**What it is and who needs it**
- A floor-mounted six-axis arc welding robot arm, delivered with wire feeder and torch.
- Buyers are cell builders who equip makers of steel frames, seats and vehicle parts. They plan cells around fixed mounting faces and expect quick repairs between shifts.

**Targets**
- 4,000 arms a year.
- Reach 1440 mm from the swivel axis to the wrist centre; payload 12 kg.
- Allowed load torque at the wrist: roll 22 N m, bend 22 N m, twist 9.8 N m.
- Another 10 kg of wire-feeding equipment rides on the arm.
- Speed: main axes 200°/s, roll and bend 400°/s, twist 600°/s.
- Travel: swivel ±150°, roll ±130°, twist ±180°.
- The torch tip returns to a point within 0.1 mm.
- At most 175 kg with feeder and torch.
- The last 300 mm before the wrist passes a gap 220 mm wide.
- Welding at 350 A, 60% duty.

**Surroundings and use**
- Spatter, dust and splashing water: IP54.
- The torch cable must not catch on workpieces. It wears out, and is changed in the cell without dismantling the arm. Its end fittings are up to 28 mm across.
- When power fails, the arm stays where it is, and it knows its position afterwards.
- A swivel overrun at full speed must not break the main structure.

**What it must fit**
- Floor plate: four M16 on a 260 mm square.
- Torch mounts: eight M4 on a 56 mm circle, 62 mm spigot, 4 mm pin.
- Existing cabinet: 200 V servo outputs, 24 V brake outputs, one encoder bus.

**Our means**
- We machine, grind, cut gears, press, weld and assemble. Suppliers offer forging, moulding, extrusion, sintering, every common kind of casting, sheet and tube work, heat treatment, coatings, electronics and drive components.

The designer's answer:

**1. What the brief asks of the joints**

Gravity is worst with the arm stretched out level. I estimate 20 kg for the lower arm, 26 for the elbow, 12 for the forearm and 4 for the wrist, and add 12 kg payload and 10 kg feeding equipment.

- Payload centre: 22 N m / 117.7 N = 0.187 m from the bend axis.
- Shoulder: (20×0.3 + 26×0.73 + 12×1.1 + 4×1.33 + 12×1.47 + 10×0.54) × 9.81 ≈ 653 N m.
- Elbow: (26×0.12 + 12×0.49 + 4×0.715 + 12×0.857) × 9.81 ≈ 217 N m.

**2. A plain serial arm, without a balancer**

The shoulder lies 155 forward and 450 up, and the lower arm is 614 long. The roll axis lies 200 above the elbow, with the wrist 640 forward. Reach is 155 + 614 + √(640² + 200²) ≈ 1440. A spring balancer or parallel link would relieve the shoulder motor, but adds pivots and takes room behind the arm. One 8.3 N m motor holds the load without it. A 6.4 N m motor would give 0.75 × 6.4 × 120 = 576 N m, which is too little.

**3. The torch cable runs inside**

A cable slung outside the forearm catches on workpieces and whips when the wrist turns. I lead it through a 50 bore along the roll axis, between two prongs and out through the flange. The 28 end fitting passes the torch adapter's 38 bore, so the cable pulls out whole.

This bore decides the wrist drives. Motors behind the elbow would need two long tubes nested round the cable, with large bearings. Instead, two 150 W motors lie across the forearm's root, and a belt runs down each prong. The price is width: 2 × (83 + 0.8 + 8.5) = 185, which the 220 gap allows.

**4. Drives, with 75% efficiency allowed**

| Axis | Ratio | Needed, N m | Continuous, N m | Motor speed at rated joint speed |
|---|---|---|---|---|
| Swivel | 116 | acceleration | 279 | 5040 rpm at 260°/s |
| Shoulder | 120 | 653 | 747 | 4600 at 230°/s |
| Elbow | 107 | 217 | 245 | 4620 at 260°/s |
| Roll | 71 | 22 | 34 | 5570 at 470°/s |
| Bend | 75 | 24.7 | 25 | 5875 at 470°/s |
| Twist | 35 | 9.8 | 12 | 4080 at 700°/s |

Motors 2 and 3 may run at 5000 rpm, the others at 6000.

- The main axes have cycloidal reducers, whose own bearings carry the links. At the shoulder's 1960 N m peak, each of twelve M10 screws on an 88 circle must hold 1960 / 0.044 / 12 = 3.7 kN by friction. At 45 kN preload and 0.15 friction it holds 6.75 kN.
- Roll and bend use the same strain wave set, 50 to 1.
- Twist needs a hollow output. A bevel pair (1.5 to 1) and a pinion on a ring gear (7 to 1) leave the bore free.

**5. Play at the torch tip**

The gears of roll and twist that drive the hollow outputs are split. Springs turn the halves against opposite flanks with 27 and 10 N m, just above the allowed 22 and 9.8. The bevel pair is shimmed to 0.03 play: 0.03 / 15 / 7 = 0.00029 rad at the flange. The tip lies 80 off the twist axis, so it moves 0.02.

**6. Cables across turning joints**

- Swivel: the harness rises through a hollow reducer and twists over a 515 length. Motor 1 stands 80 off centre to leave the middle free.
- Shoulder and elbow: the harness loops outside between clips, where it can be inspected.
- Roll: the wrist harness lies in a coil of about four turns, 36 in mean radius. Over ±150° the radius runs from about 33 to 40. The harness, about 6.5 thick, stays between the liner (27) and the drum (44.5).
- Welding: 350 × √0.6 = 271 A, or 54 A in each of five loose ropes. I expect about 85 °C beside them, so the liners are PA6.

**7. Stopping and knowing where it is**

Every motor has a spring brake and an absolute encoder. Three junction boards chain the encoders, and a lithium cell beside each keeps the turn counts. Pointers and notched plates, or pairs of milled slots, show home on each axis.

A 22 pin of annealed stainless steel stands in the base and meets a steel dog in the head at 172°. It bends instead of the castings breaking, and is then renewed. At full reach the arm has roughly 90 kg m², so it brings 0.5 × 90 × 4.54² ≈ 930 J. I estimate that the pin takes 800 J, which leaves some 130 J to the brake. In a runaway the brake may be open and the motor may push on with 2.8 times its continuous torque; over the 27° in which the pin has room to bend, that adds 2.8 × 279 × 0.47 ≈ 370 J. So a thicker pin must take all 1300 J; its diameter, its room between the reducer and the head's rim, and the harder blow on the castings have to be worked out.

**8. Pieces and how they are made**

- Base: grey iron, sand-cast. It doesn't move, so its mass costs no motor torque.
- Head, lower arm, elbow, forearm and wrist body: A356 aluminium, sand-cast. Cores form the hollows, and 4,000 a year suits patterns. Machined faces carry 2.5 stock.
- Wrist nose: a simple plate without undercuts, so it comes from a gravity die.
- Belt covers: thin and drafted, die-cast in A380.
- Shafts and trunnions: 42CrMo4, turned, with ground bearing seats. Gears: 16MnCr5, hobbed and case-hardened.
- Guards, brackets, flat covers and marks: laser-cut, bent where needed.
- Gaskets are die-cut, harness bushes compression-moulded, and the coil drum injection-moulded in acetal.
- Bought: motors, reducers, bearings, seals, belts, pulleys, bevel gears, connectors, labels, feeder and torch.

**9. Keeping grease in and dirt out**

Lip seals, O-rings and liquid gasket close the gear rooms, each with plugged ports for filling. The lips on input gears 1 to 3 rub fastest, so they are FKM; the other lips are NBR. Boards lie behind gaskets. The well under the swivel drains through the foot, and a wall with a grommet parts it from the terminal room.

**10. Order of assembly**

1. Press seals into the head, bolt reducer 1 under it, then set both on the base with its stop pin.
2. Fit motor 1, reducer 2, the lower arm and motor 2.
3. Build the roll unit in the elbow housing on the bench, bolt it to the lower arm and fit motor 3.
4. Lay the wrist harness through the roll shaft and bolt on the forearm. Build the wrist on the bench, slide it into the fork and fit the trunnions.
5. Fit the wrist motors, and tension the belts by their slotted bases.
6. Lay the other harnesses and close their clips. Fill with grease, then close the covers, since the bend drive's ports lie under one of them.
7. Run in, set home, and fit feeder, torch and torch cable.

For service, motors 1 to 3 come off with four screws each. Motors 2 and 3 take their brakes along and the arm would fall, so it must first hang from a hoist or rest on a stand, in whatever pose it has stopped. A glued label beside each of these two motors says so: on the head just below motor 2, and on the round cap next to motor 3. Jacking threads lift the wrist trunnions out.

**11. Check against the brief**

- Volume: the processes suit 4,000 a year; not costed.
- Reach: met, 1440.
- Payload and wrist torques: roll and twist are met, with 34 and 12 N m for 22 and 9.8; bend isn't shown. With 4 × 9.81 × 0.045 = 1.8 N m for the wrist's own weight, and 9.8 / 10.5 = 0.9 N m that the twist belt puts on the wrist, it needs 24.7 of its 25 N m. The wrist's weight and centre are estimates and have to be worked out from the model; above 25, a stronger wave set is needed.
- 10 kg of feeding equipment: met; with it the shoulder needs 653 of 747 N m. Hung wholly from the far screws, it would load its 4 mm bracket with 98 N × 98 mm / 213 mm³ = 45 N/mm², of the steel's 235.
- Speeds: met; 230°/s is the slowest main axis, then 470 and 700.
- Travel: met; ±170°, ±150° and ±210°. The life of the twisting cables is to be tested.
- Return within 0.1 mm: not met yet at full wrist load, since play in the split gears can move the tip by 0.14; to be tested once they have stronger springs.
- Mass: met, 158 kg of 175, of which only 8 for feeder and torch are estimated; to be weighed.
- 220 gap: met at zero roll, 185.
- 350 A at 60%: the torch is rated for 350 A; its duty and the temperatures are to be tested.
- IP54: to be tested.
- Cable kept inside and changed whole: met.
- Holding and remembering position: provided; to be tested.
- Overrun: not met yet, since in a runaway the pin falls some 500 J short; to be tested once that is mended.
- Floor, torch and cabinet connections: met; four holes for M16 on a 260 square, eight M4 on a 56 circle with 62 spigot and 4 pin, 200 V motors, 24 V brakes and one encoder bus.
- Quick repairs: not shown; exchange times are to be tried. A bent stop pin lies under the head, whose screws are reached only from beneath the base, so a way to change it in place has to be worked out.

I accept these weak spots, except the first two:

- Only the swivel has a bending stop; the other axes rely on the controller's limits. An overrun at shoulder or elbow could strike someone, so both need fixed stops just past those limits; the load on the castings has to be worked out.
- Above 27 N m at roll and 10 N m at twist, the split gears' springs yield and play returns. At roll, the forearm's own weight can use up what is left above the allowed 22; at twist, the springs' tolerance can. The teeth's 0.1 play then moves a tip 80 off the roll axis by 0.1 / 55.5 × 80 = 0.14, which is too much. Both axes need stronger springs, still to be worked out.
- The gear teeth that we cut stay as hardened, unground, which costs some accuracy and noise.
- The torch's hole pattern round a 50 bore leaves 1 mm of steel beside the M4 threads in the flange's spigot.

The model below still lacks what I ask for at the swivel pin, the two arm joints and the split gears. I won't release it until all are drawn in.

design.py (build123d, millimetres) builds the pieces and their assembly, and ends with product, the parts list, where each made piece names the folder of its shop programs. Its other words: bodies: what moves as one, the first standing still; joins: how the copies of a body hold; joints: a tree, each at 0 in the pose drawn; couples: gears, screws, belts and cables; order: each copy with the way it comes from, and how far; show: about six seconds of the product at work; stands: false if it is held, hung or bolted down; mounted: what a wall, door or bench holds; part_of: the larger machine; carries: the load of its use; yearly: how many are made in a year; spec: the ratings, loads, sizes and flows of such a product; drives: what moves each axis; tools: tool points with their payload; harnesses: wires and cables with their ends, holds and runs, cut to length; tolerances: datums, sizes and fits that matter, by piece. Part 1 of 6:

FILE: design.py
"""Six-axis hollow-arm welding robot, 1440 reach, 12 kg payload, with wire feeder and torch.

Each link is built in a frame of its own: x forward, y to the robot's left, z up, when the
lower arm stands upright and the forearm and flange point straight ahead.
"""

import math
from contextlib import contextmanager
from dataclasses import dataclass, replace
from functools import cache

from build123d import *


# ---------------------------------------------------------------- skeleton
SHOULDER_X, SHOULDER_Z = 155, 450
ARM_LENGTH = 614
ROLL_Z = 200
WRIST_X = 640
FLANGE_X = 100
CABLE_BORE = 50
POSE = {"swivel": 0, "shoulder": -37, "elbow": -22, "roll": 0, "bend": -99, "twist": 0}
RANGE = {"swivel": (-170, 170), "shoulder": (-90, 155), "elbow": (-85, 140), "roll": (-150, 150), "bend": (-135, 90), "twist": (-210, 210)}  # the controller's limits

BASE = Rot(0, 0, 180)
HEAD = BASE * Rot(0, 0, POSE["swivel"])
ARM = HEAD * Pos(SHOULDER_X, 0, SHOULDER_Z) * Rot(0, POSE["shoulder"], 0)
ELBOW = ARM * Pos(0, 0, ARM_LENGTH) * Rot(0, -POSE["elbow"], 0)
FORE = ELBOW * Pos(0, 0, ROLL_Z) * Rot(POSE["roll"], 0, 0)
WRIST = FORE * Pos(WRIST_X, 0, 0) * Rot(0, -POSE["bend"], 0)
TOOL = WRIST * Rot(POSE["twist"], 0, 0)

STOCK, FINE_STOCK, DIE_DRAFT = 2.5, 1, 2  # machining stock on sand castings, and on those from a die or from wax; draft in a gravity die
LEAD = 0.5  # lead-in chamfer of bores and shaft ends
PLAY = 0.03  # comes off a made spigot
PILOT_PLAY = 0.12  # of the large spigots, whose seats are milled
END_PLAY = 0.15  # of a shaft between two bearings
SIDE_PLAY = 0.15  # of a loose wheel behind its ring
SEAT_ROOM = 0.05  # under a bearing that is pressed in flush
NIP = 0.25  # stays under a clamp ring, so that its screws load even the narrowest bearing; liquid gasket fills it where it opens to the air
PIN_PRESS = 0.015  # a diamond pin's shank is that much over its hole
DOWEL_POSITION = 0.02  # zone of a pin's hole, which is reamed in one set-up with its mate or its pilot
GASKET, GASKET_FITTED = 1, 0.8
TICK = 3  # width of the milled home marks
PITCH = {3: 0.5, 4: 0.7, 5: 0.8, 6: 1, 8: 1.25, 10: 1.5, 9.728: 0.907, 16.662: 1.337}
R1_8, R3_8 = 9.728, 16.662  # pipe threads to ISO 7
CLEAR = {3: 3.4, 4: 4.5, 5: 5.5, 6: 6.6, 8: 9, 10: 11, 16: 18}
SINK = {3: 6, 4: 8, 5: 9.5, 6: 11, 8: 14, 10: 18, 16: 32}
CAP_HEAD = {3: (5.5, 2.5), 4: (7, 3), 5: (8.5, 4), 6: (10, 5), 8: (13, 6), 10: (16, 8)}  # ISO 4762: head, key
WASHER = {6: (6.4, 12, 1.6), 8: (8.4, 16, 1.6), 10: (10.5, 20, 2)}  # ISO 7089, 300 HV
PRESSURE = math.radians(20)  # of all gear teeth
BLUE, BLACK = "#1450be paint", "#141416 paint"
ORIGIN = (0, 0)

# ---------------------------------------------------------------- sketches and plain bodies
WAYS = {"+X": (1, 0, 0), "-X": (-1, 0, 0), "+Y": (0, 1, 0), "-Y": (0, -1, 0), "+Z": (0, 0, 1), "-Z": (0, 0, -1)}


def point(axis, level, u=0, v=0):
    """The point at that level along an axis; u and v are the two other coordinates in their order."""
    return Vector({"X": (level, u, v), "Y": (u, level, v), "Z": (u, v, level)}[axis[-1]])


def spot(side, level, u=0, v=0):
    """A place whose z looks toward that side."""
    return Plane(point(side, level, u, v), x_dir=(0, 1, 0) if "X" in side else (1, 0, 0), z_dir=WAYS[side]).location


def across(axis, level):
    return {"X": Plane.YZ.offset(level), "Y": Plane.XZ.offset(-level), "Z": Plane.XY.offset(level)}[axis[-1]]


def polar(radius, angle, centre=ORIGIN):
    return centre[0] + radius * math.cos(math.radians(angle)), centre[1] + radius * math.sin(math.radians(angle))


def bolt_circle(d, count, start=0, centre=ORIGIN):
    return [polar(d / 2, start + 360 * k / count, centre) for k in range(count)]


def grid(us, vs):
    return [(u, v) for u in us for v in vs]


class Hub(tuple):
    """(u, v, radius) of a circle that an outline wraps."""


def outline(*corners):
    """A face from corners (u, v) or (u, v, fillet) and hubs, counter-clockwise."""
    centres = [Vector(c[0], c[1]) for c in corners]
    wraps = [c[2] if isinstance(c, Hub) else 0 for c in corners]
    lines = []
    for k in range(len(corners)):
        span = centres[k] - centres[k - 1]
        way = span.normalized().rotate(Axis.Z, -math.degrees(math.asin((wraps[k] - wraps[k - 1]) / span.length)))
        lines.append((way, Vector(way.Y, -way.X)))
    bends = []
    for k, corner in enumerate(corners):
        (before, out1), (after, out2), c = lines[k], lines[(k + 1) % len(corners)], centres[k]
        turn = math.atan2(before.cross(after).Z, before.dot(after))
        if wraps[k]:
            bends.append([c + out * wraps[k] for out in (out1, out1.rotate(Axis.Z, math.degrees(turn % math.tau) / 2), out2)])
        elif len(corner) > 2 and corner[2]:
            leg, rise = corner[2] * abs(math.tan(turn / 2)), corner[2] * (1 / math.cos(turn / 2) - 1)
            bends.append([c - before * leg, c + (after - before).normalized() * rise, c + after * leg])
        else:
            bends.append([c])
    edges = []
    for k, bend in enumerate(bends):
        if (bend[0] - bends[k - 1][-1]).length > 1e-6:
            edges.append(Edge.make_line(bends[k - 1][-1], bend[0]))
        if len(bend) == 3:
            edges.append(Edge.make_three_point_arc(*bend))
    return Face(Wire(edges))


def oblong(u0, u1, v0, v1, radius=0):
    return outline((u0, v0, radius), (u1, v0, radius), (u1, v1, radius), (u0, v1, radius))


def disc(d, centre=ORIGIN):
    return Pos(*centre) * Face(Wire.make_circle(d / 2))


def arc_slot(radius, width, angle):
    """Round the origin from -angle to angle."""
    with BuildSketch(mode=Mode.PRIVATE) as slot:
        SlotArc(Edge.make_three_point_arc(polar(radius, -angle), (radius, 0), polar(radius, angle)), width)
    return slot.face()


def inset(face, by):
    return Face(face.outer_wire().offset_2d(-by))


def edges_at(shape, axis, level):
    k = "XYZ".index(axis[-1])
    return [e for e in shape.edges() if all(abs(tuple(e @ t)[k] - level) < 1e-4 for t in (0, 0.3, 0.5, 1))]


def slab(face, axis, start, end, round_start=0, round_end=0):
    """A face extruded along an axis, with the edges of its two ends rounded."""
    solid = Solid.extrude(across(axis, start) * face, point(axis, end - start))
    for level, radius in ((start, round_start), (end, round_end)):
        if radius:
            solid = solid.fillet(radius, edges_at(solid, axis, level))
    return solid


def rod(d, axis, start, end, centre=ORIGIN, round_start=0, round_end=0):
    return slab(disc(d, centre), axis, start, end, round_start, round_end)


def lofted(axis, *rows, ruled=False):
    """A solid through (level, face) rows."""
    return Solid.make_loft([(across(axis, level) * face).outer_wire() for level, face in rows], ruled)


def spun(*corners):
    """An (r, z) section revolved about z."""
    return Solid.revolve(Plane.XZ * outline(*corners), 360, Axis.Z)


def hexagon(flats):
    return outline(*bolt_circle(flats / math.cos(math.pi / 6), 6))


@dataclass
class Gear:
    """Involute spur teeth from z = start to end; a tooth lies on +x."""
    module: float
    teeth: int
    start: float
    end: float
    shift: float = 0
    backlash: float = 0.05

    @property
    def tip(self):
        return self.module * (self.teeth + 2 + 2 * self.shift)

    @property
    def base(self):
        return self.module * self.teeth * math.cos(PRESSURE)

    def half(self, r):
        """Half a tooth at that radius, in degrees."""
        thick, roll = self.module * (math.pi / 2 + 2 * self.shift * math.tan(PRESSURE)) - self.backlash, math.acos(min(self.base / 2 / r, 1))
        return math.degrees(thick / (self.module * self.teeth) + math.tan(PRESSURE) - PRESSURE - math.tan(roll) + roll)

    def face(self):
        tip, half = self.tip / 2, self.half
        root = tip - 2.25 * self.module
        low, edges = max(self.base / 2, root), []
        for k in range(self.teeth):
            at, step = 360 * k / self.teeth, 360 / self.teeth
            up, down = ([polar(r, at + s * half(r)) for r in (low, (low + tip) / 2, tip)] for s in (-1, 1))
            feet = polar(root, at - half(root)), polar(root, at + half(root)), polar(root, at + step - half(root))
            edges += [Edge.make_line(feet[0], up[0])] if low > root else []
            edges += [Edge.make_three_point_arc(*up), Edge.make_line(up[2], down[2]), Edge.make_three_point_arc(*down[::-1])]
            edges += [Edge.make_line(down[0], feet[1])] if low > root else []
            edges.append(Edge.make_line(feet[1], feet[2]))
        return Face(Wire(edges))

    def solid(self):
        return slab(self.face(), "Z", self.start, self.end)

    def gaps(self):
        return slab(Face(Wire.make_circle(self.tip / 2 + 1), [self.face().outer_wire()]), "Z", self.start, self.end)

    def centres(self, other):
        return self.module * (self.teeth + other.teeth) / 2

    def meshed(self, other, toward):
        """The turn that meshes this gear with an unturned one, from which it lies in that direction."""
        return Rot(0, 0, toward + 180 + 180 / self.teeth + toward * other.teeth / self.teeth)


@dataclass
class Turned:
    """A stepped round piece along z. outside and inside read z, diameter, z, diameter, ... z; grooves are (z, width, root diameter)."""
    outside: tuple
    inside: tuple = ()
    grooves: tuple = ()
    lead: float = LEAD

    def contour(self, inner=False):
        """(r, z) from end to end, with a chamfer on every outer corner."""
        steps, sign = (self.inside, -1) if inner else (self.outside, 1)
        levels, radii, points = steps[::2], [d / 2 for d in steps[1::2]], []
        for k, r in enumerate(radii):
            for z, near, way in ((levels[k], k - 1, 1), (levels[k + 1], k + 1, -1)):
                drop = sign * (r - radii[near]) if 0 <= near < len(radii) else math.inf
                c = min(self.lead, drop / 2, (levels[k + 1] - levels[k]) / 3)
                points += [(r - sign * c, z), (r, z + way * c)][::way] if drop > 0 else [(r, z)]
        return points

    def section(self):
        bore = self.contour(True) if self.inside else [(0, self.outside[0]), (0, self.outside[-1])]
        face = outline(*self.contour(), *bore[::-1])
        for z, width, root in self.grooves:
            face = face.cut(oblong(root / 2, root, z, z + width))
        return Plane.XZ * face


def housing(d):
    """The bore that a bearing of that size is pressed into: the middle of N7."""
    return round(d - (0.01 if d < 10 else 0.015 if d < 30 else 0.02), 3)


def journal(d):
    """The middle of k5; more would take the play out of a thin bearing."""
    return round(d + (0.005 if d < 18 else 0.01), 3)


def sliding(d):
    """A journal that enters its bearing unseen: it slides in by hand, and retaining compound fills the play."""
    return round(d - 0.02, 3)


def floating(d):
    """The middle of g6: a journal that slides into a blind bearing, and out again."""
    return round(d - (0.01 if d < 18 else 0.02), 3)


def free_housing(d):
    """The middle of H7: the bore that a large outer ring slides into, where its load stands still."""
    return round(d + 0.02, 3)


# ---------------------------------------------------------------- machined features
@dataclass
class Feature:
    """side: where the tool comes from; level: the coordinate of the finished face or of a hole's mouth."""
    name: str
    side: str
    level: float

    @property
    def sign(self):
        return 1 if self.side[0] == "+" else -1


@dataclass
class Facing(Feature):
    """A flat face, open to all sides."""
    box: tuple
    above: float = STOCK + 0.5

    def solids(self):
        return [slab(oblong(*self.box), self.side, self.level, self.level + self.sign * self.above)]


@dataclass
class Pocket(Feature):
    box: tuple
    radius: float
    above: float = STOCK + 0.5

    def solids(self):
        return [slab(oblong(*self.box, self.radius), self.side, self.level, self.level + self.sign * self.above)]


@dataclass
class Slot(Feature):
    """Recesses of any outline, from level down to floor."""
    floor: float
    faces: list
    cutter: float

    def solids(self):
        return [slab(face, self.side, self.level, self.floor) for face in self.faces]


@dataclass
class Bore(Feature):
    """A round recess. fit: a seat, finished to H7 and chamfered; cored: cast with stock."""
    floor: float
    d: float
    centre: tuple = ORIGIN
    fit: bool = False
    cored: bool = False
    through: bool = False

    def solids(self):
        r, depth = self.d / 2, abs(self.level - self.floor)
        mouth = [(r, -LEAD), (r + LEAD, 0)] if self.fit else [(r, 0)]
        return [spot(self.side, self.level, *self.centre) * spun((0, -depth), (r, -depth), *mouth, (0, 0))]

    def core(self):
        end = self.floor + self.sign * (-1 if self.through else STOCK)
        return rod(self.d - 2 * STOCK, self.side, self.level + self.sign * (STOCK + 1), end, self.centre)


@dataclass
class Groove(Feature):
    """A ring-shaped recess between two diameters. fit: the outer wall is a seat, and chamfered."""
    floor: float
    inner: float
    d: float
    centre: tuple = ORIGIN
    fit: bool = False

    def solids(self):
        r, depth = self.d / 2, abs(self.level - self.floor)
        mouth = [(r, -LEAD), (r + LEAD, 0)] if self.fit else [(r, 0)]
        return [spot(self.side, self.level, *self.centre) * spun((self.inner / 2, -depth), (r, -depth), *mouth, (self.inner / 2, 0))]


@dataclass
class BackFace(Feature):
    """A seat behind a wall: a disc cutter goes through the bore at the origin, and sweeps an arc of that radius."""
    cutter: float
    radius: float
    angles: tuple
    width: float = 4

    def solids(self):
        start, end = self.angles
        rim = [polar(self.radius + self.cutter / 2, a) for a in (start, (start + end) / 2, end)]
        sector = Face(Wire([Edge.make_three_point_arc(*rim), Edge.make_line(rim[2], ORIGIN), Edge.make_line(ORIGIN, rim[0])]))
        swept = sector.fuse(*(outline(Hub((*ORIGIN, self.cutter / 2)), Hub((*polar(self.radius, a), self.cutter / 2))) for a in self.angles)).clean().face()
        return [slab(swept, self.side, self.level, self.level - self.sign * self.width)]


@dataclass
class Drill(Feature):
    """Holes whose full diameter goes depth deep. flat: a counterbore or spot face."""
    depth: float
    d: float
    points: list
    flat: bool = False
    reamed: bool = False

    def section(self):
        r, cone = self.d / 2, 0 if self.flat else self.d * 0.182
        if self.reamed:
            return (0, -self.depth - 1 - cone), (r - 0.1, -self.depth - 1), (r - 0.1, -self.depth), (r, -self.depth), (r, 0), (0, 0)
        return (0, -self.depth - cone), (r, -self.depth), (r, 0), (0, 0)

    def solids(self):
        hole = spun(*self.section())
        return [spot(self.side, self.level, *p) * hole for p in self.points]


@dataclass
class Tap(Drill):
    """Threads depth deep, drilled two pitches deeper."""

    @property
    def core(self):
        return round(self.d - PITCH[self.d] + 0.01, 1) if self.d < 14 else 15

    @property
    def drilled(self):
        return self.depth + 2 * PITCH[self.d]

    def section(self):
        r = self.core / 2
        return (0, -self.drilled - self.core * 0.182), (r, -self.drilled), (r, -self.depth), (self.d / 2, -self.depth), (self.d / 2, 0), (0, 0)


def tick(side, floor, along, start, end, middle=0, above=3):
    """A home mark along u or v: at zero, a key drops into it and into its mate across the joint"""
    width = (middle - TICK / 2, middle + TICK / 2)
    return Pocket("home mark", side, floor, (start, end, *width) if along == "u" else (*width, start, end), TICK / 2 - 0.01, above)


def sunk(name, side, level, seat, end, size, points):
    """Counterbores down to the heads' seat, and clearance holes on to the far face."""
    return [Drill(name + " counterbores", side, level, abs(level - seat), SINK[size], points, flat=True),
            Drill(name + " holes", side, seat, abs(seat - end) + 0.5, CLEAR[size], points)]


LIMIT_PIN, LIMIT_SEAT = (3, 8), 4.5  # ISO 8752 spring pin, and how deep it sits


@dataclass
class Scissor:
    """Springs that lie half in a wheel and half in its loose twin, and turn the two against opposite flanks of the pinion.
    They are wound up on the bench, and a pin of the wheel in a wider hole of the twin keeps the teeth within 0.25 of being in line.
    The pinion meets the twin first and is held; the wheel is turned by that little, and it slides home."""
    count: int
    radius: float
    first: float
    outer: float
    wire: float
    coils: int
    free: float
    fitted: float

    @property
    def turns(self):
        return [Rot(0, 0, self.first + 360 * k / self.count) for k in range(self.count)]

    @property
    def pin(self):
        return polar(self.radius, self.first + 180 / self.count)

    def pin_seat(self, wheel):
        return Drill("limit pin", "-Z", wheel.start, LIMIT_SEAT, LIMIT_PIN[0], [self.pin], flat=True)

    def pin_hole(self, twin):
        return Drill("limit hole", "+Z", twin.end, twin.end - twin.start + 0.3, CLEAR[LIMIT_PIN[0]], [self.pin])

    def pockets(self, side, level):
        s, half = 1 if side == "+Z" else -1, self.outer / 2 + 1.2
        face = oblong(self.radius - half, self.radius + half, *sorted((s * self.fitted / 2, s * (self.fitted / 2 - self.free))), 1.5)
        return Slot("spring pocket", side, level, level - s * (self.outer / 2 + 0.1), [turn * face for turn in self.turns], 2.5)


def machine(features):
    """Cuts the features from the part that is being built."""
    if features:
        add([solid for feature in features for solid in feature.solids()], mode=Mode.SUBTRACT, clean=False)


def core_bores(features):
    for feature in features:
        if isinstance(feature, Bore) and feature.cored:
            add(feature.core(), mode=Mode.SUBTRACT)


def threads(*taps):
    return [{"male": False, "d": t.d, "pitch": PITCH[t.d], "from": list(point(t.side, t.level, *p)), "to": list(point(t.side, t.level - t.sign * t.depth, *p))}
            for t in taps if isinstance(t, Tap) for p in t.points]


def positioned(features, name):
    """The drawing's sizes for the pin holes of that name."""
    return {"features": [{"at": list(point(f.side, f.level - f.sign * (f.depth - 1.5), *p)), "size": "H7", "position": DOWEL_POSITION}
                         for f in features if f.name == name for p in f.points]}


def turned_part(shape, features=(), gear=None):
    with BuildPart() as piece:
        revolve(shape.section(), Axis.Z)
        if gear:
            add(gear.gaps(), mode=Mode.SUBTRACT)
        machine(features)
    return piece.part


def machined(blank, features):
    with BuildPart() as piece:
        add(blank)
        machine(features)
    return piece.part


def plate(face, thickness, *holes):
    """Flat sheet on z = 0; holes are (diameter, points)."""
    with BuildPart() as sheet:
        extrude(face, thickness, dir=(0, 0, 1))
        for d, points in holes:
            with Locations(*points):
                Hole(d / 2)
    return sheet.part


# ---------------------------------------------------------------- sizes of the bought drives
@dataclass(frozen=True)
class Motor:
    """AC servo: flange face on z = 0, shaft toward +z, then frame, brake and encoder toward -z."""
    watts: int
    torque: float
    flange: float
    plate: float
    spigot: float
    pcd: float
    screw: int
    shaft: float
    reach: float
    frame: float
    brake: float
    encoder: float
    grams: int
    top_speed: int = 6000

    @property
    def holes(self):
        return bolt_circle(self.pcd, 4, 45)

    @property
    def length(self):
        return self.frame + self.brake + self.encoder


MOTOR_1 = Motor(1000, 3.2, 100, 10, 80, 115, 6, 16, 28, 67, 40, 36, 4800)  # all are wound for 3000 rpm at rated torque
MOTOR_2 = Motor(2600, 8.3, 130, 12, 110, 145, 8, 19, 36, 97, 50, 46, 9200, 5000)
MOTOR_3 = Motor(1100, 3.6, 110, 12, 95, 130, 8, 19, 36, 66, 40, 40, 5600, 5000)
MOTOR_4 = Motor(200, 0.64, 60, 6, 50, 70, 4, 9, 35, 52, 30, 22, 1400)
MOTOR_56 = Motor(150, 0.48, 40, 8, 30, 46, 3, 8, 19, 66, 30, 22, 800)
SPIGOT = 2.5  # height of the motors' spigots
FLAT, D_FLAT = 0.5, 1  # depth of the flats under set screws, and of those that drive in a D bore
KEY_WIDTH, KEY_RISE = 5, 2
SMALL_KEY, KEYSEAT, HUB_KEYWAY = (3, 3, 8), 1.8, 1.4  # DIN 6885, in the hubs of drives 4 to 6: sizes, depth in shaft and hub
MOTOR_KEY = 5.5  # from the shaft's end to the middle of its key


@dataclass
class Reducer:
    """Two-stage cycloidal reducer along z; its carrier's mounting face lies at z = face."""
    torque: int
    face: float
    carrier: float
    bore: float
    body: float
    flange: float
    flange_from: float
    flange_to: float
    pins: int
    sun: Gear
    planet_teeth: int
    carrier_screw: int
    carrier_pcd: float
    case_screw: int
    case_holes: list
    grams: int
    carrier_screws: int = 9

    @property
    def planet(self):
        return Gear(self.sun.module, self.planet_teeth, self.face + CARRIER_LENGTH + 1, self.face + CARRIER_LENGTH + 11)

    @property
    def carrier_holes(self):
        return bolt_circle(self.carrier_pcd, self.carrier_screws, 180 / self.carrier_screws)

    @property
    def dowel(self):
        return self.carrier / 2 - 10, 0

    @property
    def ratio(self):
        """Turns of the sun to one of the case, the carrier held."""
        return self.pins * self.planet_teeth / self.sun.teeth


CARRIER_LENGTH, CASE_FROM, CASE_TO = 56, 13, 68  # from the mounting face
DISCS, DISC_WIDTH, MAIN_BEARINGS, MAIN_WIDTH, CRANK = (24.1, 33.7), 9.2, (15, 44), 8, 12
CRANK_ANGLES = (0, 120, 240)
CENTRE_BEARING, CENTRE_BEARING_Z, CENTRE_SHOULDER = (70, 80, 7), 46, 73  # in reducer 1; its centre gear, which comes loose, slides into it up to a shoulder that passes the planets
CARRIER_DOWEL = (8, 16)  # of axes 2 and 3
REDUCER_1 = Reducer(490, 108, 173, 60, 202, 236, 149, 164, 52, Gear(1.25, 61, 164.5, 178.5), 37, 10, 150, 8, bolt_circle(220, 12, 15), 15500)
REDUCER_2 = Reducer(784, 36, 130, 22, 152, 189, 49, 66, 40, Gear(1, 18, 92, 104), 54, 10, 88, 8, bolt_circle(168, 16, 11.25), 9300, 12)
REDUCER_3 = Reducer(245, 36, 94, 22, 113, 136, 49, 66, 40, Gear(0.8, 18, 92, 104), 48, 8, 70, 6, bolt_circle(124, 12, 15), 4200)
SPIGOT_ROOM = 16  # depth of the room under motors 2 and 3, where the carrier's screws sit
INPUT_SEAL = (30, 47, 7)
FAST_LIP = "FKM"  # of the seals on input gears 1 to 3, which run at 7 to 10.5 m/s
CORD, GROOVE, STRETCH = 2, (1.6, 2.8), 0.4  # O-rings; depth and width of their grooves; what fitting adds to their bore
GREASE_WAY = 7.2  # behind the face of carrier 2 or 3, between it and the input seal
FACE_RING = 42  # under carriers 2 and 3, it keeps the grease from their screws
SEAL_ROOM = 0.3  # a seal's bore is so much deeper than the seal


def crank_places(r):
    return [polar(r.sun.centres(r.planet), a) for a in CRANK_ANGLES]


def shifted(points, centre):
    return [(u + centre[0], v + centre[1]) for u, v in points]


def motor_side(motor, reducer, y, centre):
    """The seats of axis 2 or 3 in the link that carries the motor, whose flange lies at y."""
    web, far = y - SPIGOT_ROOM, y - reducer.flange_from + 1
    seal = web - INPUT_SEAL[2] - SEAL_ROOM
    return [Bore("motor spigot", "+Y", y, web, motor.spigot, centre, fit=True, cored=True),
            Bore("input seal", "+Y", web, seal, INPUT_SEAL[1], centre, fit=True),
            Bore("input gear way", "+Y", seal, y - reducer.face - STOCK - 1, INPUT_SEAL[0] + 6, centre, through=True),
            Tap("motor screws", "+Y", y, 20, motor.screw, shifted(motor.holes, centre)),
            Drill("carrier screws", "+Y", web, reducer.face - SPIGOT_ROOM + STOCK + 0.5, CLEAR[reducer.carrier_screw], shifted(reducer.carrier_holes, centre)),
            Drill("carrier dowel", "-Y", y - reducer.face, CARRIER_DOWEL[1] / 2 + 0.5, CARRIER_DOWEL[0], shifted([reducer.dowel], centre), reamed=True),
            Groove("O-ring groove", "-Y", y - reducer.face, y - reducer.face + GROOVE[0], FACE_RING - STRETCH, FACE_RING - STRETCH + 2 * GROOVE[1], centre),
            Bore("carrier pilot", "-Y", far, y - reducer.face, reducer.carrier + PILOT_PLAY, centre, fit=True, cored=True)]


def case_side(reducer, y, centre, outer, seat):
    """The seats of axis 2 or 3 in the lower arm."""
    face, floor = y - reducer.flange_to, y - reducer.face - CASE_TO - 2
    return [Bore("case pilot", "+Y", face, floor, reducer.body + PILOT_PLAY, centre, fit=True, cored=True),
            Bore("room for the gear screw", "+Y", floor, floor - 5, 24, centre),
            Drill("case screws", "+Y", face, face - seat + 0.5, CLEAR[reducer.case_screw], shifted(reducer.case_holes, centre)),
            Drill("case screw heads", "-Y", outer, seat - outer, WASHER[reducer.case_screw][1] + 1, shifted(reducer.case_holes, centre), flat=True)]


def clip_offset(d):
    """From a P-clip's screw to the middle of its loop: sideways, and up from the face."""
    return d / 2 + 9, d / 2 + 2


SLEEVE, TRUNK, WELD_CABLE = 24, 34, 21  # main harness in its sleeve, and in its braid through axis 1; welding cable

# ---------------------------------------------------------------- base
FOOT, FOOT_HEIGHT, ANCHOR_SQUARE = 300, 18, 260
ANCHORS = grid((-ANCHOR_SQUARE / 2, ANCHOR_SQUARE / 2), (-ANCHOR_SQUARE / 2, ANCHOR_SQUARE / 2))
ANCHOR_SEAT = FOOT_HEIGHT - 1.5  # for the four M16 and their washers, which belong to the cell's bed
DRUM, BASE_HEIGHT, BASE_WALL = 280, 160, 10
DECK_LOW, DECK_TOP = 96, REDUCER_1.face + 4
BOX_REAR, BOX_HALF, BOX_LOW = -260, 85, 128
BOX_MOUTH = (14 - BOX_HALF, BOX_HALF - 14, 12, 116)
PLATE_SCREWS = grid((-78, 78), (20, 64, 108))
LEDGE, LEDGE_SCREWS = 130, grid((-236,), (-77, 77))  # a recess in each upper corner of the box
# Hard stop of axis 1: a long pin of tough steel stands in the base, and its tip runs in a groove under the head. At 172 degrees a steel dog meets it.
STOP_PIN, STOP_RADIUS, STOP_FOOT, STOP_REACH, STOP_SWING = 22, 132, 70, 22, 27
STOP_GROOVE, STOP_BOSS, STOP_BOSS_LOW = STOP_PIN + 3, (-160, -104, -45, 45, 10), STOP_FOOT - 5
DOG_NOSE, DOG_FOOT, DOG_ANGLE = 14, 14, 11
DOG_SCREWS = [polar(STOP_RADIUS, s * DOG_ANGLE) for s in (1, -1)]
# A wall shuts the terminal room off from the well under axis 1, which takes what drips in and drains under the foot. Soft mastic seals the wires in its grommet
ROOM_WALL, TRUNK_AT, WALL_GROMMET, FOOT_DRAINS = (-134, -122), (0, 38), (TRUNK, 42, 48), (-100, 100)  # the grommet's bore, seat and collar
BASE_EARTH, BASE_EARTH_SEAT = (12, 86), STOP_BOSS[0] + 2
SWIVEL_INLET, INLET_SEAT, INLET_Z, INLET_RING = crank_places(REDUCER_1)[2], -132.5, DECK_LOW + 3, 8  # the grease rises along a crank, through the reducer to the head's outlet
INLET_PORT = (SWIVEL_INLET[0], INLET_Z)
TUBE_COLLAR = 69
BASE_DRAINS = Drill("drain holes", "+Z", DECK_TOP, DECK_TOP - DECK_LOW + 1, 6.6, grid((-76, 76), (-76, 76)))  # they also take the fixture's bolts
BASE_CUTS = [
    Facing("foot", "-Z", 0, (BOX_REAR - 5, FOOT / 2 + 1, -FOOT / 2 - 1, FOOT / 2 + 1)),
    *sunk("carrier screw", "-Z", DECK_LOW - 1, DECK_LOW + 2, DECK_TOP, 10, REDUCER_1.carrier_holes),
    Drill("anchor bolts", "-Z", 0, FOOT_HEIGHT + 1, CLEAR[16], ANCHORS),
    Drill("locating holes", "-Z", 0, FOOT_HEIGHT + 2, 12, [(132, -100), (132, 100)], reamed=True),
    *(Pocket("drain groove", "-Z", 4, (-FOOT / 2 - 8, -68, y - 6, y + 6), 4.5, 4.5) for y in FOOT_DRAINS),
    Facing("rim", "+Z", BASE_HEIGHT, (BOX_REAR, DRUM / 2, -DRUM / 2, DRUM / 2)),
    Bore("carrier pilot", "+Z", DECK_TOP, REDUCER_1.face, REDUCER_1.carrier + PILOT_PLAY, fit=True),
    Bore("tube collar", "+Z", REDUCER_1.face, REDUCER_1.face - 3, TUBE_COLLAR + 1),
    Drill("anchor bolt seats", "+Z", FOOT_HEIGHT + 1, FOOT_HEIGHT + 1 - ANCHOR_SEAT, SINK[16], ANCHORS, flat=True),
    Drill("stop pin", "+Z", DECK_TOP, DECK_TOP - STOP_FOOT, STOP_PIN, [(-STOP_RADIUS, 0)], flat=True),
    Drill("O-ring seat", "+Z", REDUCER_1.face, GROOVE[0], INLET_RING + 2 * CORD + 0.5, [SWIVEL_INLET], flat=True),
    Drill("grease riser", "+Z", REDUCER_1.face, REDUCER_1.face - INLET_Z, 5, [SWIVEL_INLET]),
    Tap("accessory holes", "+Z", LEDGE, 12, 6, LEDGE_SCREWS),
    tick("+Z", BASE_HEIGHT - 2.5, "u", DRUM / 2 - 16, DRUM / 2),
    Facing("connector face", "-X", BOX_REAR, (-BOX_HALF - 2, BOX_HALF + 2, -STOCK, BOX_LOW + 8)),
    Tap("connector plate", "-X", BOX_REAR, 11, 5, PLATE_SCREWS),
    Drill("grommet seat", "-X", ROOM_WALL[0] - 1, ROOM_WALL[1] - ROOM_WALL[0] + 2, WALL_GROMMET[1], [TRUNK_AT], flat=True),
    Drill("earth seat", "-X", BASE_EARTH_SEAT - 3, 3, SINK[10], [BASE_EARTH], flat=True),  # left bare
    Tap("earth", "-X", BASE_EARTH_SEAT, 12, 6, [BASE_EARTH]),
    Drill("grease inlet seat", "-Y", INLET_SEAT - 5, 5, SINK[10], [INLET_PORT], flat=True),
    Tap("grease inlet", "-Y", INLET_SEAT, 10, R1_8, [INLET_PORT]),
    Drill("grease way", "-Y", INLET_SEAT + 10, SWIVEL_INLET[1] - INLET_SEAT - 9, 7, [INLET_PORT]),
]


@cache
def base_casting():
    r, half, top, rear = DRUM / 2, FOOT / 2, BASE_HEIGHT + STOCK, BOX_REAR - STOCK
    with BuildPart() as box:
        add(slab(outline((rear, -STOCK), (-90, -STOCK), (-90, top), (-212, top, 20), (rear, BOX_LOW)), "Y", -BOX_HALF, BOX_HALF))
        fillet([e for y in (-BOX_HALF, BOX_HALF) for e in edges_at(box.part, "Y", y) if e.center().Z > BOX_LOW], 10)
    with BuildPart() as base:
        add(slab(oblong(-half, half, -half, half, 20), "Z", -STOCK, FOOT_HEIGHT, 0, 3))
        add(spun((0, FOOT_HEIGHT), (r, FOOT_HEIGHT), (r - 3, top), (0, top)))
        fillet([e for e in edges_at(base.part, "Z", FOOT_HEIGHT) if e.is_closed], 6)
        add(box.part)
        inner = r - BASE_WALL
        add(spun((0, -STOCK), (inner, -STOCK), (inner - 2, DECK_LOW, 10), (32, DECK_LOW, 8), (32, DECK_TOP), (inner - 4, DECK_TOP, 8), (inner - 3, top), (0, top)), mode=Mode.SUBTRACT)
        add(slab(oblong(*ROOM_WALL, -60, 60), "Z", -STOCK, DECK_LOW + 1) & rod(DRUM - 8, "Z", -STOCK, top))
        add(rod(18, "Y", -inner, SWIVEL_INLET[1] + 10, INLET_PORT, 0, 4))
        y0, y1, sill, lintel = BOX_MOUTH
        room = outline((rear - 10, sill), (ROOM_WALL[0], sill), (ROOM_WALL[0], DECK_LOW + 4, 8), (STOP_BOSS[0] + 2, DECK_LOW + 4, 8), (STOP_BOSS[0] + 2, 148, 8), (-208, 148, 12), (-248, lintel, 10), (rear - 10, lintel))
        add(slab(room, "Y", y0, y1, 4, 4), mode=Mode.SUBTRACT)
        add(slab(oblong(*STOP_BOSS), "Z", STOP_BOSS_LOW, DECK_TOP - 1, 4))
        add(slab(Rot(0, 0, 180) * arc_slot(STOP_RADIUS, STOP_PIN + 8, STOP_SWING), "Z", DECK_TOP, top, 3), mode=Mode.SUBTRACT)  # room for the pin to bend in
        for x, y in LEDGE_SCREWS:
            s = math.copysign(1, y)
            add(slab(oblong(x - 22, x + 22, *sorted((y - 18 * s, y + 2 * s)), 8), "Z", LEDGE - 12, top, 4) & box.part)
            add(slab(oblong(x - 14, x + 14, *sorted((y - 10 * s, y + 20 * s)), 8), "Z", LEDGE, top, 2), mode=Mode.SUBTRACT)
    return base.part


@cache
def make_base():
    return machined(base_casting(), [BASE_DRAINS, *BASE_CUTS])


# ---------------------------------------------------------------- turning head
SHOULDER = (SHOULDER_X, SHOULDER_Z)
HEAD_LOW, HEAD_FLOOR, HEAD_WALL = REDUCER_1.flange_to, 218, 10
CHEEK, CHEEK_LEFT, LUG_TIP = 192, -10, 195
CHEEK_RIGHT = CHEEK_LEFT - REDUCER_2.flange_from + 1
BOWL = [(HEAD_LOW - STOCK, 149.5, 151, 149), (390, 220, 154, 160)]  # z, front, left, radius between them
BOWL_RIM, BOWL_COVE = [(-90, 266), (-56, 266, 10), (-34, 245, 24), (20, 245, 40), (267, 400)], 20
CHEEK_SIDE = [(24, HEAD_LOW - 24, 13), (144, HEAD_LOW - 24, 13), (209, 350, 150), Hub((*SHOULDER, CHEEK / 2)), (62, 340, 200)]
GALLERY_LOW, GALLERY_FLOOR, GALLERY_TOP, GALLERY_R, GALLERY_FLARE, GALLERY_MOUTH = 183, 196, 266, 224, 18, 20
GALLERY_SCREWS = [polar(GALLERY_R - 10, a) for a in (160, 183, 206, 229)] + [(-30, -175)]
CENTRE_GEAR, SWIVEL_PINION = Gear(1.25, 100, REDUCER_1.sun.end, 190), Gear(1.25, 28, 27, 40)  # the pinion ends 2 above the reducer's case
MOTOR_1_AT = (0, CENTRE_GEAR.centres(SWIVEL_PINION))
GEAR_ROOF = 192
TUBE_SEAL, PINION_SEAL = (60, 80, 8), (40, 62, 7)
GEAR_BEARING = (70, 90, 10)  # the centre gear's upper bearing; the lower one is the reducer's
GEAR_BEARING_TOP = GEAR_ROOF + GEAR_BEARING[2] + END_PLAY
TUBE_SEAL_TOP, STOP_ROOF = GEAR_BEARING_TOP + TUBE_SEAL[2] + SEAL_ROOM, HEAD_LOW + STOP_REACH + 2
SWIVEL_OUTLET = (14, -86)
SHOULDER_INLET, INLET_TOP = (SHOULDER_X, CHEEK_LEFT - REDUCER_2.face + GREASE_WAY), SHOULDER_Z + CHEEK / 2 + 7  # its way runs down between two of the carrier's screws
BOARD_HOLES = [(-27, 0), (27, 0)]
# Board 1 and its cell lie in a box that is cast into the gallery, under the cover and a gasket
BOX_ROOM, BOX_WALL = (-190, -136, -54, 54), 12
BOX_OUTSIDE = tuple(v + s * BOX_WALL for v, s in zip(BOX_ROOM, (-1, 1, -1, 1)))
BOX_SCREWS, BOX_RIM = grid((BOX_ROOM[1] + BOX_WALL / 2,), (-20, 45)), GALLERY_TOP - GASKET_FITTED
HEAD_BOARD, HEAD_BATTERY, HEAD_PAD = (-163, -18), (-163, 24), GALLERY_FLOOR + 4
ENTRY, ENTRY_HOLE, ENTRY_PITCH = 20, 5, 9  # split seals in its end walls, for two cables each
ENTRIES = [(HEAD_BOARD[0] + s * 9, s * (BOX_ROOM[3] + BOX_WALL / 2)) for s in (-1, 1)]
COVER_BOLT, BLOCK_TOP, BLOCK_SCREWS = (-137, -75), 305, [(-135, 122), (-95, 130)]
HEAD_CLIP, POST, POST_TOP, POST_TURN = (-4, -118), (-74, -95), 262, 88
TUBE_GROMMET, GROMMET_SHANK = (48, 55, 58), 8  # bore, seat, collar
TUBE_TOP = HEAD_FLOOR - GROMMET_SHANK - 1.5
HEAD_MARK, HEAD_MARK_TOP = (112, -27), 562
MARK_HOLES = [(-9, 0), (9, 0)]
HEAD_CUTS = [
    Facing("underside", "-Z", HEAD_LOW, (-156, 166, -156, 156)),
    Bore("case pilot and gear room", "-Z", HEAD_LOW, GEAR_ROOF, REDUCER_1.body + PILOT_PLAY, fit=True, cored=True),
    Bore("centre gear bearing", "-Z", GEAR_ROOF, GEAR_BEARING_TOP, free_housing(GEAR_BEARING[1]), fit=True, cored=True),
    Bore("tube seal", "-Z", GEAR_BEARING_TOP, TUBE_SEAL_TOP, TUBE_SEAL[1], fit=True, cored=True),
    Bore("cable way", "-Z", TUBE_SEAL_TOP, HEAD_FLOOR + STOCK + 1, TUBE_GROMMET[1], cored=True, through=True),
    Groove("stop groove", "-Z", HEAD_LOW, STOP_ROOF, 2 * STOP_RADIUS - STOP_GROOVE, 2 * STOP_RADIUS + STOP_GROOVE),
    Slot("dog seat", "-Z", STOP_ROOF, STOP_ROOF + DOG_FOOT, [arc_slot(STOP_RADIUS, STOP_GROOVE - 1, DOG_ANGLE)], 16),
    Tap("dog screws", "-Z", STOP_ROOF + DOG_FOOT, 21.5, 8, DOG_SCREWS),
    tick("-Z", HEAD_LOW + 2.5, "u", STOP_RADIUS + 8, BOWL[0][1] + 5),
    Tap("case screws", "-Z", HEAD_LOW, 18, 8, REDUCER_1.case_holes),
    Pocket("motor pad", "+Z", HEAD_FLOOR, (-52, 52, MOTOR_1_AT[1] - 52, MOTOR_1_AT[1] + 52), 13),
    Bore("grommet seat", "+Z", HEAD_FLOOR + STOCK + 0.5, HEAD_FLOOR, TUBE_GROMMET[2] + 4),
    Bore("motor spigot", "+Z", HEAD_FLOOR, HEAD_FLOOR - 4, MOTOR_1.spigot, MOTOR_1_AT, fit=True),
    Bore("pinion seal", "+Z", HEAD_FLOOR - 4, HEAD_FLOOR - 4 - PINION_SEAL[2] - SEAL_ROOM, PINION_SEAL[1], MOTOR_1_AT, fit=True),
    Bore("pinion way", "+Z", HEAD_FLOOR - 11, GEAR_ROOF - 1, PINION_SEAL[0] + 1.5, MOTOR_1_AT, through=True),
    Tap("motor screws", "+Z", HEAD_FLOOR, 14, MOTOR_1.screw, shifted(MOTOR_1.holes, MOTOR_1_AT)),
    Tap("grease outlet", "+Z", HEAD_FLOOR + STOCK, 32, R3_8, [SWIVEL_OUTLET]),
    Tap("cable clips", "+Z", HEAD_FLOOR + STOCK, 12, 6, [HEAD_CLIP]),
    Tap("clip on the post", "+Z", POST_TOP, 12, 6, [POST]),
    Pocket("cover face", "+Z", GALLERY_TOP, (-GALLERY_R - 6, BOX_OUTSIDE[1] + 8, -195, 102), 10.5),
    Pocket("cover face", "+Z", GALLERY_TOP, (BOX_OUTSIDE[1] - 10, GALLERY_MOUTH + 10, -195, -160), 10.5),
    Pocket("gasket seat", "+Z", BOX_RIM, tuple(v + s * 2 for v, s in zip(BOX_OUTSIDE, (-1, 1, -1, 1))), 10.5, GASKET),
    *(Pocket("cable entry", "+Z", BOX_RIM - ENTRY, (x - ENTRY / 2, x + ENTRY / 2, y - 11, y + 11), 4.5, ENTRY) for x, y in ENTRIES),
    Pocket("board pad", "+Z", HEAD_PAD, (HEAD_BOARD[0] - 15, HEAD_BOARD[0] + 15, BOX_ROOM[2] + 0.5, BOX_ROOM[3] - 0.5), 8.5),
    Tap("battery clip", "+Z", HEAD_PAD, 9, 5, [HEAD_BATTERY]),
    Drill("drain", "-Z", GALLERY_LOW, GALLERY_FLOOR - GALLERY_LOW + 1, 8, [(-155, 85)]),
    Tap("board", "+Z", HEAD_PAD, 7, 3, shifted([(-v, u) for u, v in BOARD_HOLES], HEAD_BOARD)),
    Tap("gallery cover", "+Z", GALLERY_TOP, 11, 5, GALLERY_SCREWS),
    Tap("gallery cover", "+Z", BOX_RIM, 10, 5, BOX_SCREWS),
    Tap("cover bolt", "+Z", GALLERY_TOP, 14, 8, [COVER_BOLT]),
    Tap("equipment mount", "+Z", BLOCK_TOP, 17, 8, BLOCK_SCREWS),
    Tap("shoulder grease inlet", "+Z", INLET_TOP, 10, R1_8, [SHOULDER_INLET]),
    Drill("shoulder grease way", "+Z", INLET_TOP - 10, 77, 6.8, [SHOULDER_INLET]),
    Tap("home mark", "+Z", HEAD_MARK_TOP, 7, 3, shifted(MARK_HOLES, HEAD_MARK)),
    Pocket("motor face", "+Y", CHEEK_LEFT, (SHOULDER_X - 74, SHOULDER_X + 74, SHOULDER_Z - 69, SHOULDER_Z + 74), 11),
    Bore("reducer face", "-Y", CHEEK_RIGHT - STOCK - 0.5, CHEEK_RIGHT, CHEEK + 4, SHOULDER),
    *motor_side(MOTOR_2, REDUCER_2, CHEEK_LEFT, SHOULDER),
]


def bowl_row(z, front, left, radius, wall=0):
    return z, outline((-70 - wall, -34 - wall), (front - wall, -34 - wall), (front - wall, left - wall, radius - wall), (-70 - wall, left - wall))


def gallery_plan(radius, right, left, lap=0):
    """Round about axis 1 at the rear, cut straight at both sides."""
    a, b = math.degrees(math.asin(left / radius)), math.degrees(math.asin(right / radius))
    p, q, front = polar(radius, 180 - a), polar(radius, 180 + b), GALLERY_MOUTH + lap
    face = Face(Wire([Edge.make_three_point_arc(p, (-radius, 0), q), *Wire.make_polygon([q, (front, -right), (front, -70 + lap), (-60 + lap, -70 + lap), (-60 + lap, left), p], close=False).edges()]))
    return face.fillet_2d(25, [v for v in face.vertices() if v.X < -61])


@cache
def head_casting():
    floor, top, right, left = HEAD_FLOOR + STOCK, GALLERY_TOP + STOCK, CHEEK_RIGHT + 2, CHEEK_LEFT - 2
    with BuildPart() as wall:  # the bowl's wall, which sweeps up to the cheek
        add(lofted("Z", *(bowl_row(*row) for row in BOWL), ruled=True))
        add(lofted("Z", *(bowl_row(*row, HEAD_WALL) for row in BOWL), ruled=True) & slab(oblong(-200, 300, -200, 200), "Z", floor - 3, 400), mode=Mode.SUBTRACT)
        add(slab(outline(*BOWL_RIM, (267, 500), (-90, 500)), "Y", left - 2, 200, BOWL_COVE), mode=Mode.SUBTRACT)
        fillet([e for e in wall.edges(Select.NEW) if (e @ 0.5).Y > left - 1.9], 3.5)
        add(slab(oblong(-100, 40, -60, 100), "Z", floor - 3, 400), mode=Mode.SUBTRACT)
    with BuildPart() as gallery:  # the harness runs round the rear in it, and leaves forward on the right
        add(lofted("Z", (GALLERY_LOW, gallery_plan(GALLERY_R - GALLERY_FLARE, 180, 149)), (top, gallery_plan(GALLERY_R, 185, 149)), ruled=True))
        fillet([e for e in edges_at(gallery.part, "Z", GALLERY_LOW) if (e @ 0.5).X < -61 or (e @ 0.5).Y < -180], 18)
        shell = gallery.part
        add(lofted("Z", (GALLERY_FLOOR, gallery_plan(GALLERY_R - 29, 167, 139, 12)), (top, gallery_plan(GALLERY_R - 19, 169, 139, 12)), ruled=True), mode=Mode.SUBTRACT)
        fillet([e for e in edges_at(gallery.part, "Z", GALLERY_FLOOR) if (e @ 0.5).X < -61], 4)
        add(slab(outline((-152, 108, 8), (-78, 112, 8), (-78, 152, 8), (-134, 152, 14), (-152, 134, 8)), "Z", GALLERY_FLOOR - 6, BLOCK_TOP, 5, 5))
        add([slab(oblong(*BOX_OUTSIDE, 10), "Z", GALLERY_FLOOR - 1, top) & shell, rod(22, "Z", GALLERY_FLOOR - 1, top, COVER_BOLT)])
    with BuildPart() as head:
        add(spun((0, HEAD_LOW - STOCK), (149, HEAD_LOW - STOCK), (149, floor, 8), (0, floor)))
        add(wall.part)
        add(gallery.part)
        add(slab(outline(*CHEEK_SIDE), "Y", right, left, 9, 12) & slab(oblong(0, 300, -100, 100), "Z", HEAD_LOW - STOCK, 600))
        add(rod(CHEEK - 4, "Y", CHEEK_RIGHT - STOCK, right + 12, SHOULDER))
        add(slab(oblong(SHOULDER_X - 67, SHOULDER_X + 67, SHOULDER_Z - 67, SHOULDER_Z + 67, 22), "Y", left - 10, CHEEK_LEFT + STOCK))
        add(Pos(*POST) * spun((0, floor - 1), (13, floor - 1), (9, POST_TOP), (0, POST_TOP)))
        fillet(head.edges(Select.NEW), 3)
        add(rod(24, "Z", INLET_TOP - 20, INLET_TOP, SHOULDER_INLET, 0, 3))
        fillet(head.edges(Select.NEW), 2)
        add(slab(oblong(HEAD_MARK[0] - 17, HEAD_MARK[0] + 17, HEAD_MARK[1] - 8, HEAD_MARK[1] + 8, 5), "Z", 510, HEAD_MARK_TOP))
        fillet(head.edges(Select.NEW), 3)
        lug = lofted("X", (135, oblong(-30, 30, 184, 216, 8)), (LUG_TIP, oblong(-17, 17, 192, 211, 7)))
        for angle in (-58, 58):  # for the shipping brackets
            add(Rot(0, 0, angle) * lug.fillet(5, edges_at(lug, "X", LUG_TIP)))
            fillet(head.edges(Select.NEW), 6)
        add(slab(outline((SHOULDER_X - 16, INLET_TOP - 24), (SHOULDER_X + 46, INLET_TOP - 30), (SHOULDER_X + 38, INLET_TOP - 4, 5), (SHOULDER_X - 16, INLET_TOP - 4, 3)), "Y", right + 2, left - 11, 1.5, 1.5))  # ridge round the inlet
        add(slab(oblong(*BOX_ROOM, 6), "Z", GALLERY_FLOOR, top, 3), mode=Mode.SUBTRACT)
        add(slab(oblong(HEAD_BOARD[0] - 5, HEAD_BOARD[0] + 5, BOX_ROOM[2] + 4, BOX_ROOM[3] - 6, 4), "Z", GALLERY_FLOOR - 1, HEAD_PAD + STOCK))
        add(rod(TUBE_GROMMET[1] - 2 * STOCK, "Z", GEAR_ROOF, floor), mode=Mode.SUBTRACT)
        core_bores(HEAD_CUTS)
    return head.part


@cache
def make_head():
    return machined(head_casting(), HEAD_CUTS)


# ---------------------------------------------------------------- lower arm
ARM_TOP = (0, ARM_LENGTH)
LOWER_HUB, UPPER_HUB = 202, 144
LEG_LEFT = 56  # the flange of motor 3
ARM_LEFT, ARM_RIGHT, HUB_RIGHT = -62, -108, -124
HUB_FACE, TOP_FACE = CHEEK_LEFT - REDUCER_2.flange_to, LEG_LEFT - REDUCER_3.flange_to
HUB_SEAT, TOP_SEAT = HUB_FACE - 45.5, TOP_FACE - 47.5  # under the hardened washers of the reducers' screws
ARM_SIDE = [Hub((0, 0, LOWER_HUB / 2)), (6, 150, 190), (-12, 462, 240), Hub((*ARM_TOP, UPPER_HUB / 2)), (-LOWER_HUB / 2, 432, 700)]
ARM_FRONT = [(HUB_RIGHT, -120), (ARM_LEFT, -120), (ARM_LEFT, 470, 300), (-12, 700), (-60, 700), (ARM_RIGHT, 465, 400), (ARM_RIGHT, 185, 150), (HUB_RIGHT, 105, 150)]  # y, z
RECESS, RECESSES = 46, [(-48, 243), (-51, 425)]
ARM_CLIPS = [(-52 - clip_offset(SLEEVE)[0], z) for z in (225, 355)]
EAR_TOP, EAR_SCREWS = -158, [(-16, 262), (-16, 302)]
MARK_LENGTH, MARK_WIDTH, MARK_SHEET = 32, 12, 2
ELBOW_MARK, ELBOW_MARK_LOW = (-22, 32), -100
MARK_X = HEAD_MARK[0] - SHOULDER_X
ARM_MARKS = [((MARK_X, HEAD_MARK_TOP - SHOULDER_Z + MARK_LENGTH / 2), -42), ((MARK_X, ARM_LENGTH + ELBOW_MARK_LOW - MARK_LENGTH / 2), -36)]
ARM_PORTS = [(R3_8, (0, -42), HUB_RIGHT - 10, 21), (R3_8, (-14, ARM_LENGTH - 30), -89, 42), (R1_8, (26, ARM_LENGTH - 24), -87, 40)]

ARM_CUTS = [
    Bore("shoulder face", "+Y", ARM_LEFT + 1, HUB_FACE, LOWER_HUB + 2),
    Facing("elbow face", "+Y", TOP_FACE, (-74, 74, ARM_LENGTH - 74, ARM_LENGTH + 74)),
    *case_side(REDUCER_2, CHEEK_LEFT, ORIGIN, HUB_RIGHT - 1, HUB_SEAT),
    *case_side(REDUCER_3, LEG_LEFT, ARM_TOP, -92, TOP_SEAT),
    *(Bore("spot face", "+Y", ARM_LEFT + 2, ARM_LEFT - 0.5, RECESS + 3, at) for at in RECESSES),
    *(Bore("core plug", "+Y", ARM_LEFT - 0.5, ARM_LEFT - 16, RECESS, at, fit=True) for at in RECESSES),
    Tap("equipment holes", "+Y", ARM_LEFT, 11, 6, [(-14, 222), (-14, 234), (-26, 278), (-38, 290), (-27, 304), (-29, 328), (-76, 268), (-86, 282), (-76, 298), (-86, 314)]),
    *(Tap("home mark", "+Y", y, 7, 3, shifted([(v, u) for u, v in MARK_HOLES], at)) for at, y in ARM_MARKS),
    *(Tap("grease port", "-Y", y, depth, size, [at]) for size, at, y, depth in ARM_PORTS),
    Tap("harness clips", "-Y", ARM_RIGHT, 12, 6, ARM_CLIPS),
    Tap("harness guard", "-Y", EAR_TOP, 13, 6, EAR_SCREWS),
]


@cache
def lower_arm_core():
    room = outline((-92, 112, 12), (16, 112, 8), (-6, 190, 150), (-18, 400, 300), (-10, 462, 12), (-86, 462, 12), (-92, 380, 300))
    return slab(room, "Y", ARM_RIGHT + 9, ARM_LEFT - 8, 6, 6)


@cache
def lower_arm_casting():
    with BuildPart() as arm:
        add(slab(outline(*ARM_SIDE), "Y", -140, 0))
        add(slab(outline(*ARM_FRONT), "X", -150, 150), mode=Mode.INTERSECT)
        fillet([e for e in arm.edges() if abs((e % 0.5).Y) < 0.9], 9)
        add(rod(UPPER_HUB - 4, "Y", -55, TOP_FACE + STOCK, ARM_TOP))
        fillet(arm.edges(Select.NEW), 4)
        add(spot("-Y", HUB_RIGHT) * spun((0, -2), (76, -2), (62, 10, 20), (0, 10)))
        fillet(arm.edges(Select.NEW), 6)
        for size, at, y, _ in ARM_PORTS[1:]:
            add(rod(size + 10, "Y", -70, y, at, 0, 1))
            fillet(arm.edges(Select.NEW), 2)
        add(slab(outline((EAR_TOP, 246, 12), (ARM_RIGHT + 14, 226), (ARM_RIGHT + 14, 342), (EAR_TOP, 320, 12)), "X", -25, -7, 4, 4))  # ear of the harness guard
        fillet(arm.edges(Select.NEW), 4)
        for (x, z), y in ARM_MARKS:
            add(lofted("Y", (ARM_LEFT - 3, oblong(x - 13, x + 13, z - 22, z + 26, 7)), (y, oblong(x - 8, x + 8, z - 17, z + 17, 5))))
            fillet(arm.edges(Select.NEW), 4)
        add(slab(oblong(70, LOWER_HUB / 2 - 0.6, -10, 45, 4), "Y", HUB_RIGHT + 6, ARM_LEFT - 9, 3))  # squared lug
        add(slab(oblong(LOWER_HUB / 2 - 0.6, LOWER_HUB, -30, 30), "Y", HUB_RIGHT, ARM_LEFT), mode=Mode.SUBTRACT)  # a flat for the vise
        add(lower_arm_core(), mode=Mode.SUBTRACT)
        for at in RECESSES:
            add(rod(RECESS + 12, "Y", ARM_LEFT - 4, ARM_LEFT - 20, at))
            add(rod(RECESS - 2 * STOCK, "Y", ARM_LEFT + 1, ARM_LEFT - 21, at), mode=Mode.SUBTRACT)
        add(rod(LOWER_HUB + 1, "Y", ARM_LEFT + 1, HUB_FACE + STOCK), mode=Mode.SUBTRACT)
        add(slab(outline((-130, -130), (130, -130), (130, 150), (30, 70), (-70, 55), (-130, 95)), "Y", ARM_LEFT + 1, HUB_FACE + STOCK), mode=Mode.SUBTRACT)  # blunts the horns of the step
        core_bores(ARM_CUTS)
        for size, at, y, depth in ARM_PORTS:  # sumps inside the grease ports
            add(rod(size + 6, "Y", y + depth + STOCK, y + depth - 9, at, 0, 2), mode=Mode.SUBTRACT)
    return arm.part


@cache
def make_lower_arm():
    return machined(lower_arm_casting(), ARM_CUTS)


# ---------------------------------------------------------------- elbow housing
ROLL = (0, ROLL_Z)
BARREL, BARREL_REAR, BARREL_FRONT = 154, 55, 253
LEG_RIGHT = LEG_LEFT - REDUCER_3.flange_from + 1
LEG_HUB = 78
LEG_SIDE = [Hub((0, 0, LEG_HUB)), (BARREL_FRONT - 3, 128, 20), (BARREL_FRONT - 3, 200, 16), (92, 200, 16), (92, 92, 20), (-20, 82, 30)]
BULGE_END, BULGE_LOW, BULGE_TOP, BULGE_FRONT, BULGE_ROUND = -172, 90, 273, 234, 46
ROLL_GEAR, ROLL_PINION = Gear(1.5, 74, 204, 214), Gear(1.5, 52, 197.5, 214.5)
ROLL_TWIN, ROLL_SPRINGS = replace(ROLL_GEAR, start=198, end=ROLL_GEAR.start), Scissor(6, 46.5, 30, 6, 1.2, 6, 16, 13)  # 95 N each, 27 N m in all
DRIVE_4 = (-ROLL_GEAR.centres(ROLL_PINION), ROLL_Z)
BULKHEAD, GREASE_ROOM = 131, (160, 218)
ROLL_BEARING, ROLL_BEARING_X = (80, 120, 16), 223
TAIL_BEARING, TAIL_BEARING_X, TAIL_SEAL = (80, 96, 8), 148, (78, 94, 8)
RETAINER, RETAINER_X, RETAINER_SCREWS = 144, 241, bolt_circle(131, 8, 22.5)
CARTRIDGE, CARTRIDGE_FLANGE, CARTRIDGE_SCREWS = 82, 104, bolt_circle(93, 4, 45)
CAP, CAP_AT, CAP_SCREWS = 76, (98, 55), bolt_circle(64, 4, 45)
MOUNT_TOP, MOUNT_SCREWS = 86, grid((-78, -28), (20, 44))
REAR_SCREWS = [polar(71.5, a, ROLL) for a in (-50, 10, 70)] + [(-50, 267.5), (-118, 267.5), (-166, 230), (-166, 170), (-154.5, 107.5), (-100, 95.5), (-42, 95.5)]
ELBOW_BOARD, ELBOW_BATTERY, TIE_POST, TIE_POST_LENGTH = (-82, 120), (-127, 134), (0, ROLL_Z + 54), 60
GUIDE_SCREW = (0, 2 * ROLL_Z - TIE_POST[1])
BRACKET_SCREWS = [(70, 166), (90, 146)]
BARREL_SEAM, BARREL_HOLES = 93, [(237, polar(BARREL / 2, a, ROLL)) for a in (8, 18, 32, 42)]
LEG_PANEL = [(140, 74, 4), (184, 112, 4), (124, 116, 6), (109, 103, 4)]
ROLL_INLET, ROLL_OUTLET = (140, DRIVE_4[0]), (178, -78)  # behind the wave gear, and over the spur gears' room
ELBOW_INLET = (5.7, LEG_LEFT - REDUCER_3.face + GREASE_WAY)  # between two of the carrier's screws; the grease crosses the reducer to the arm's outlet
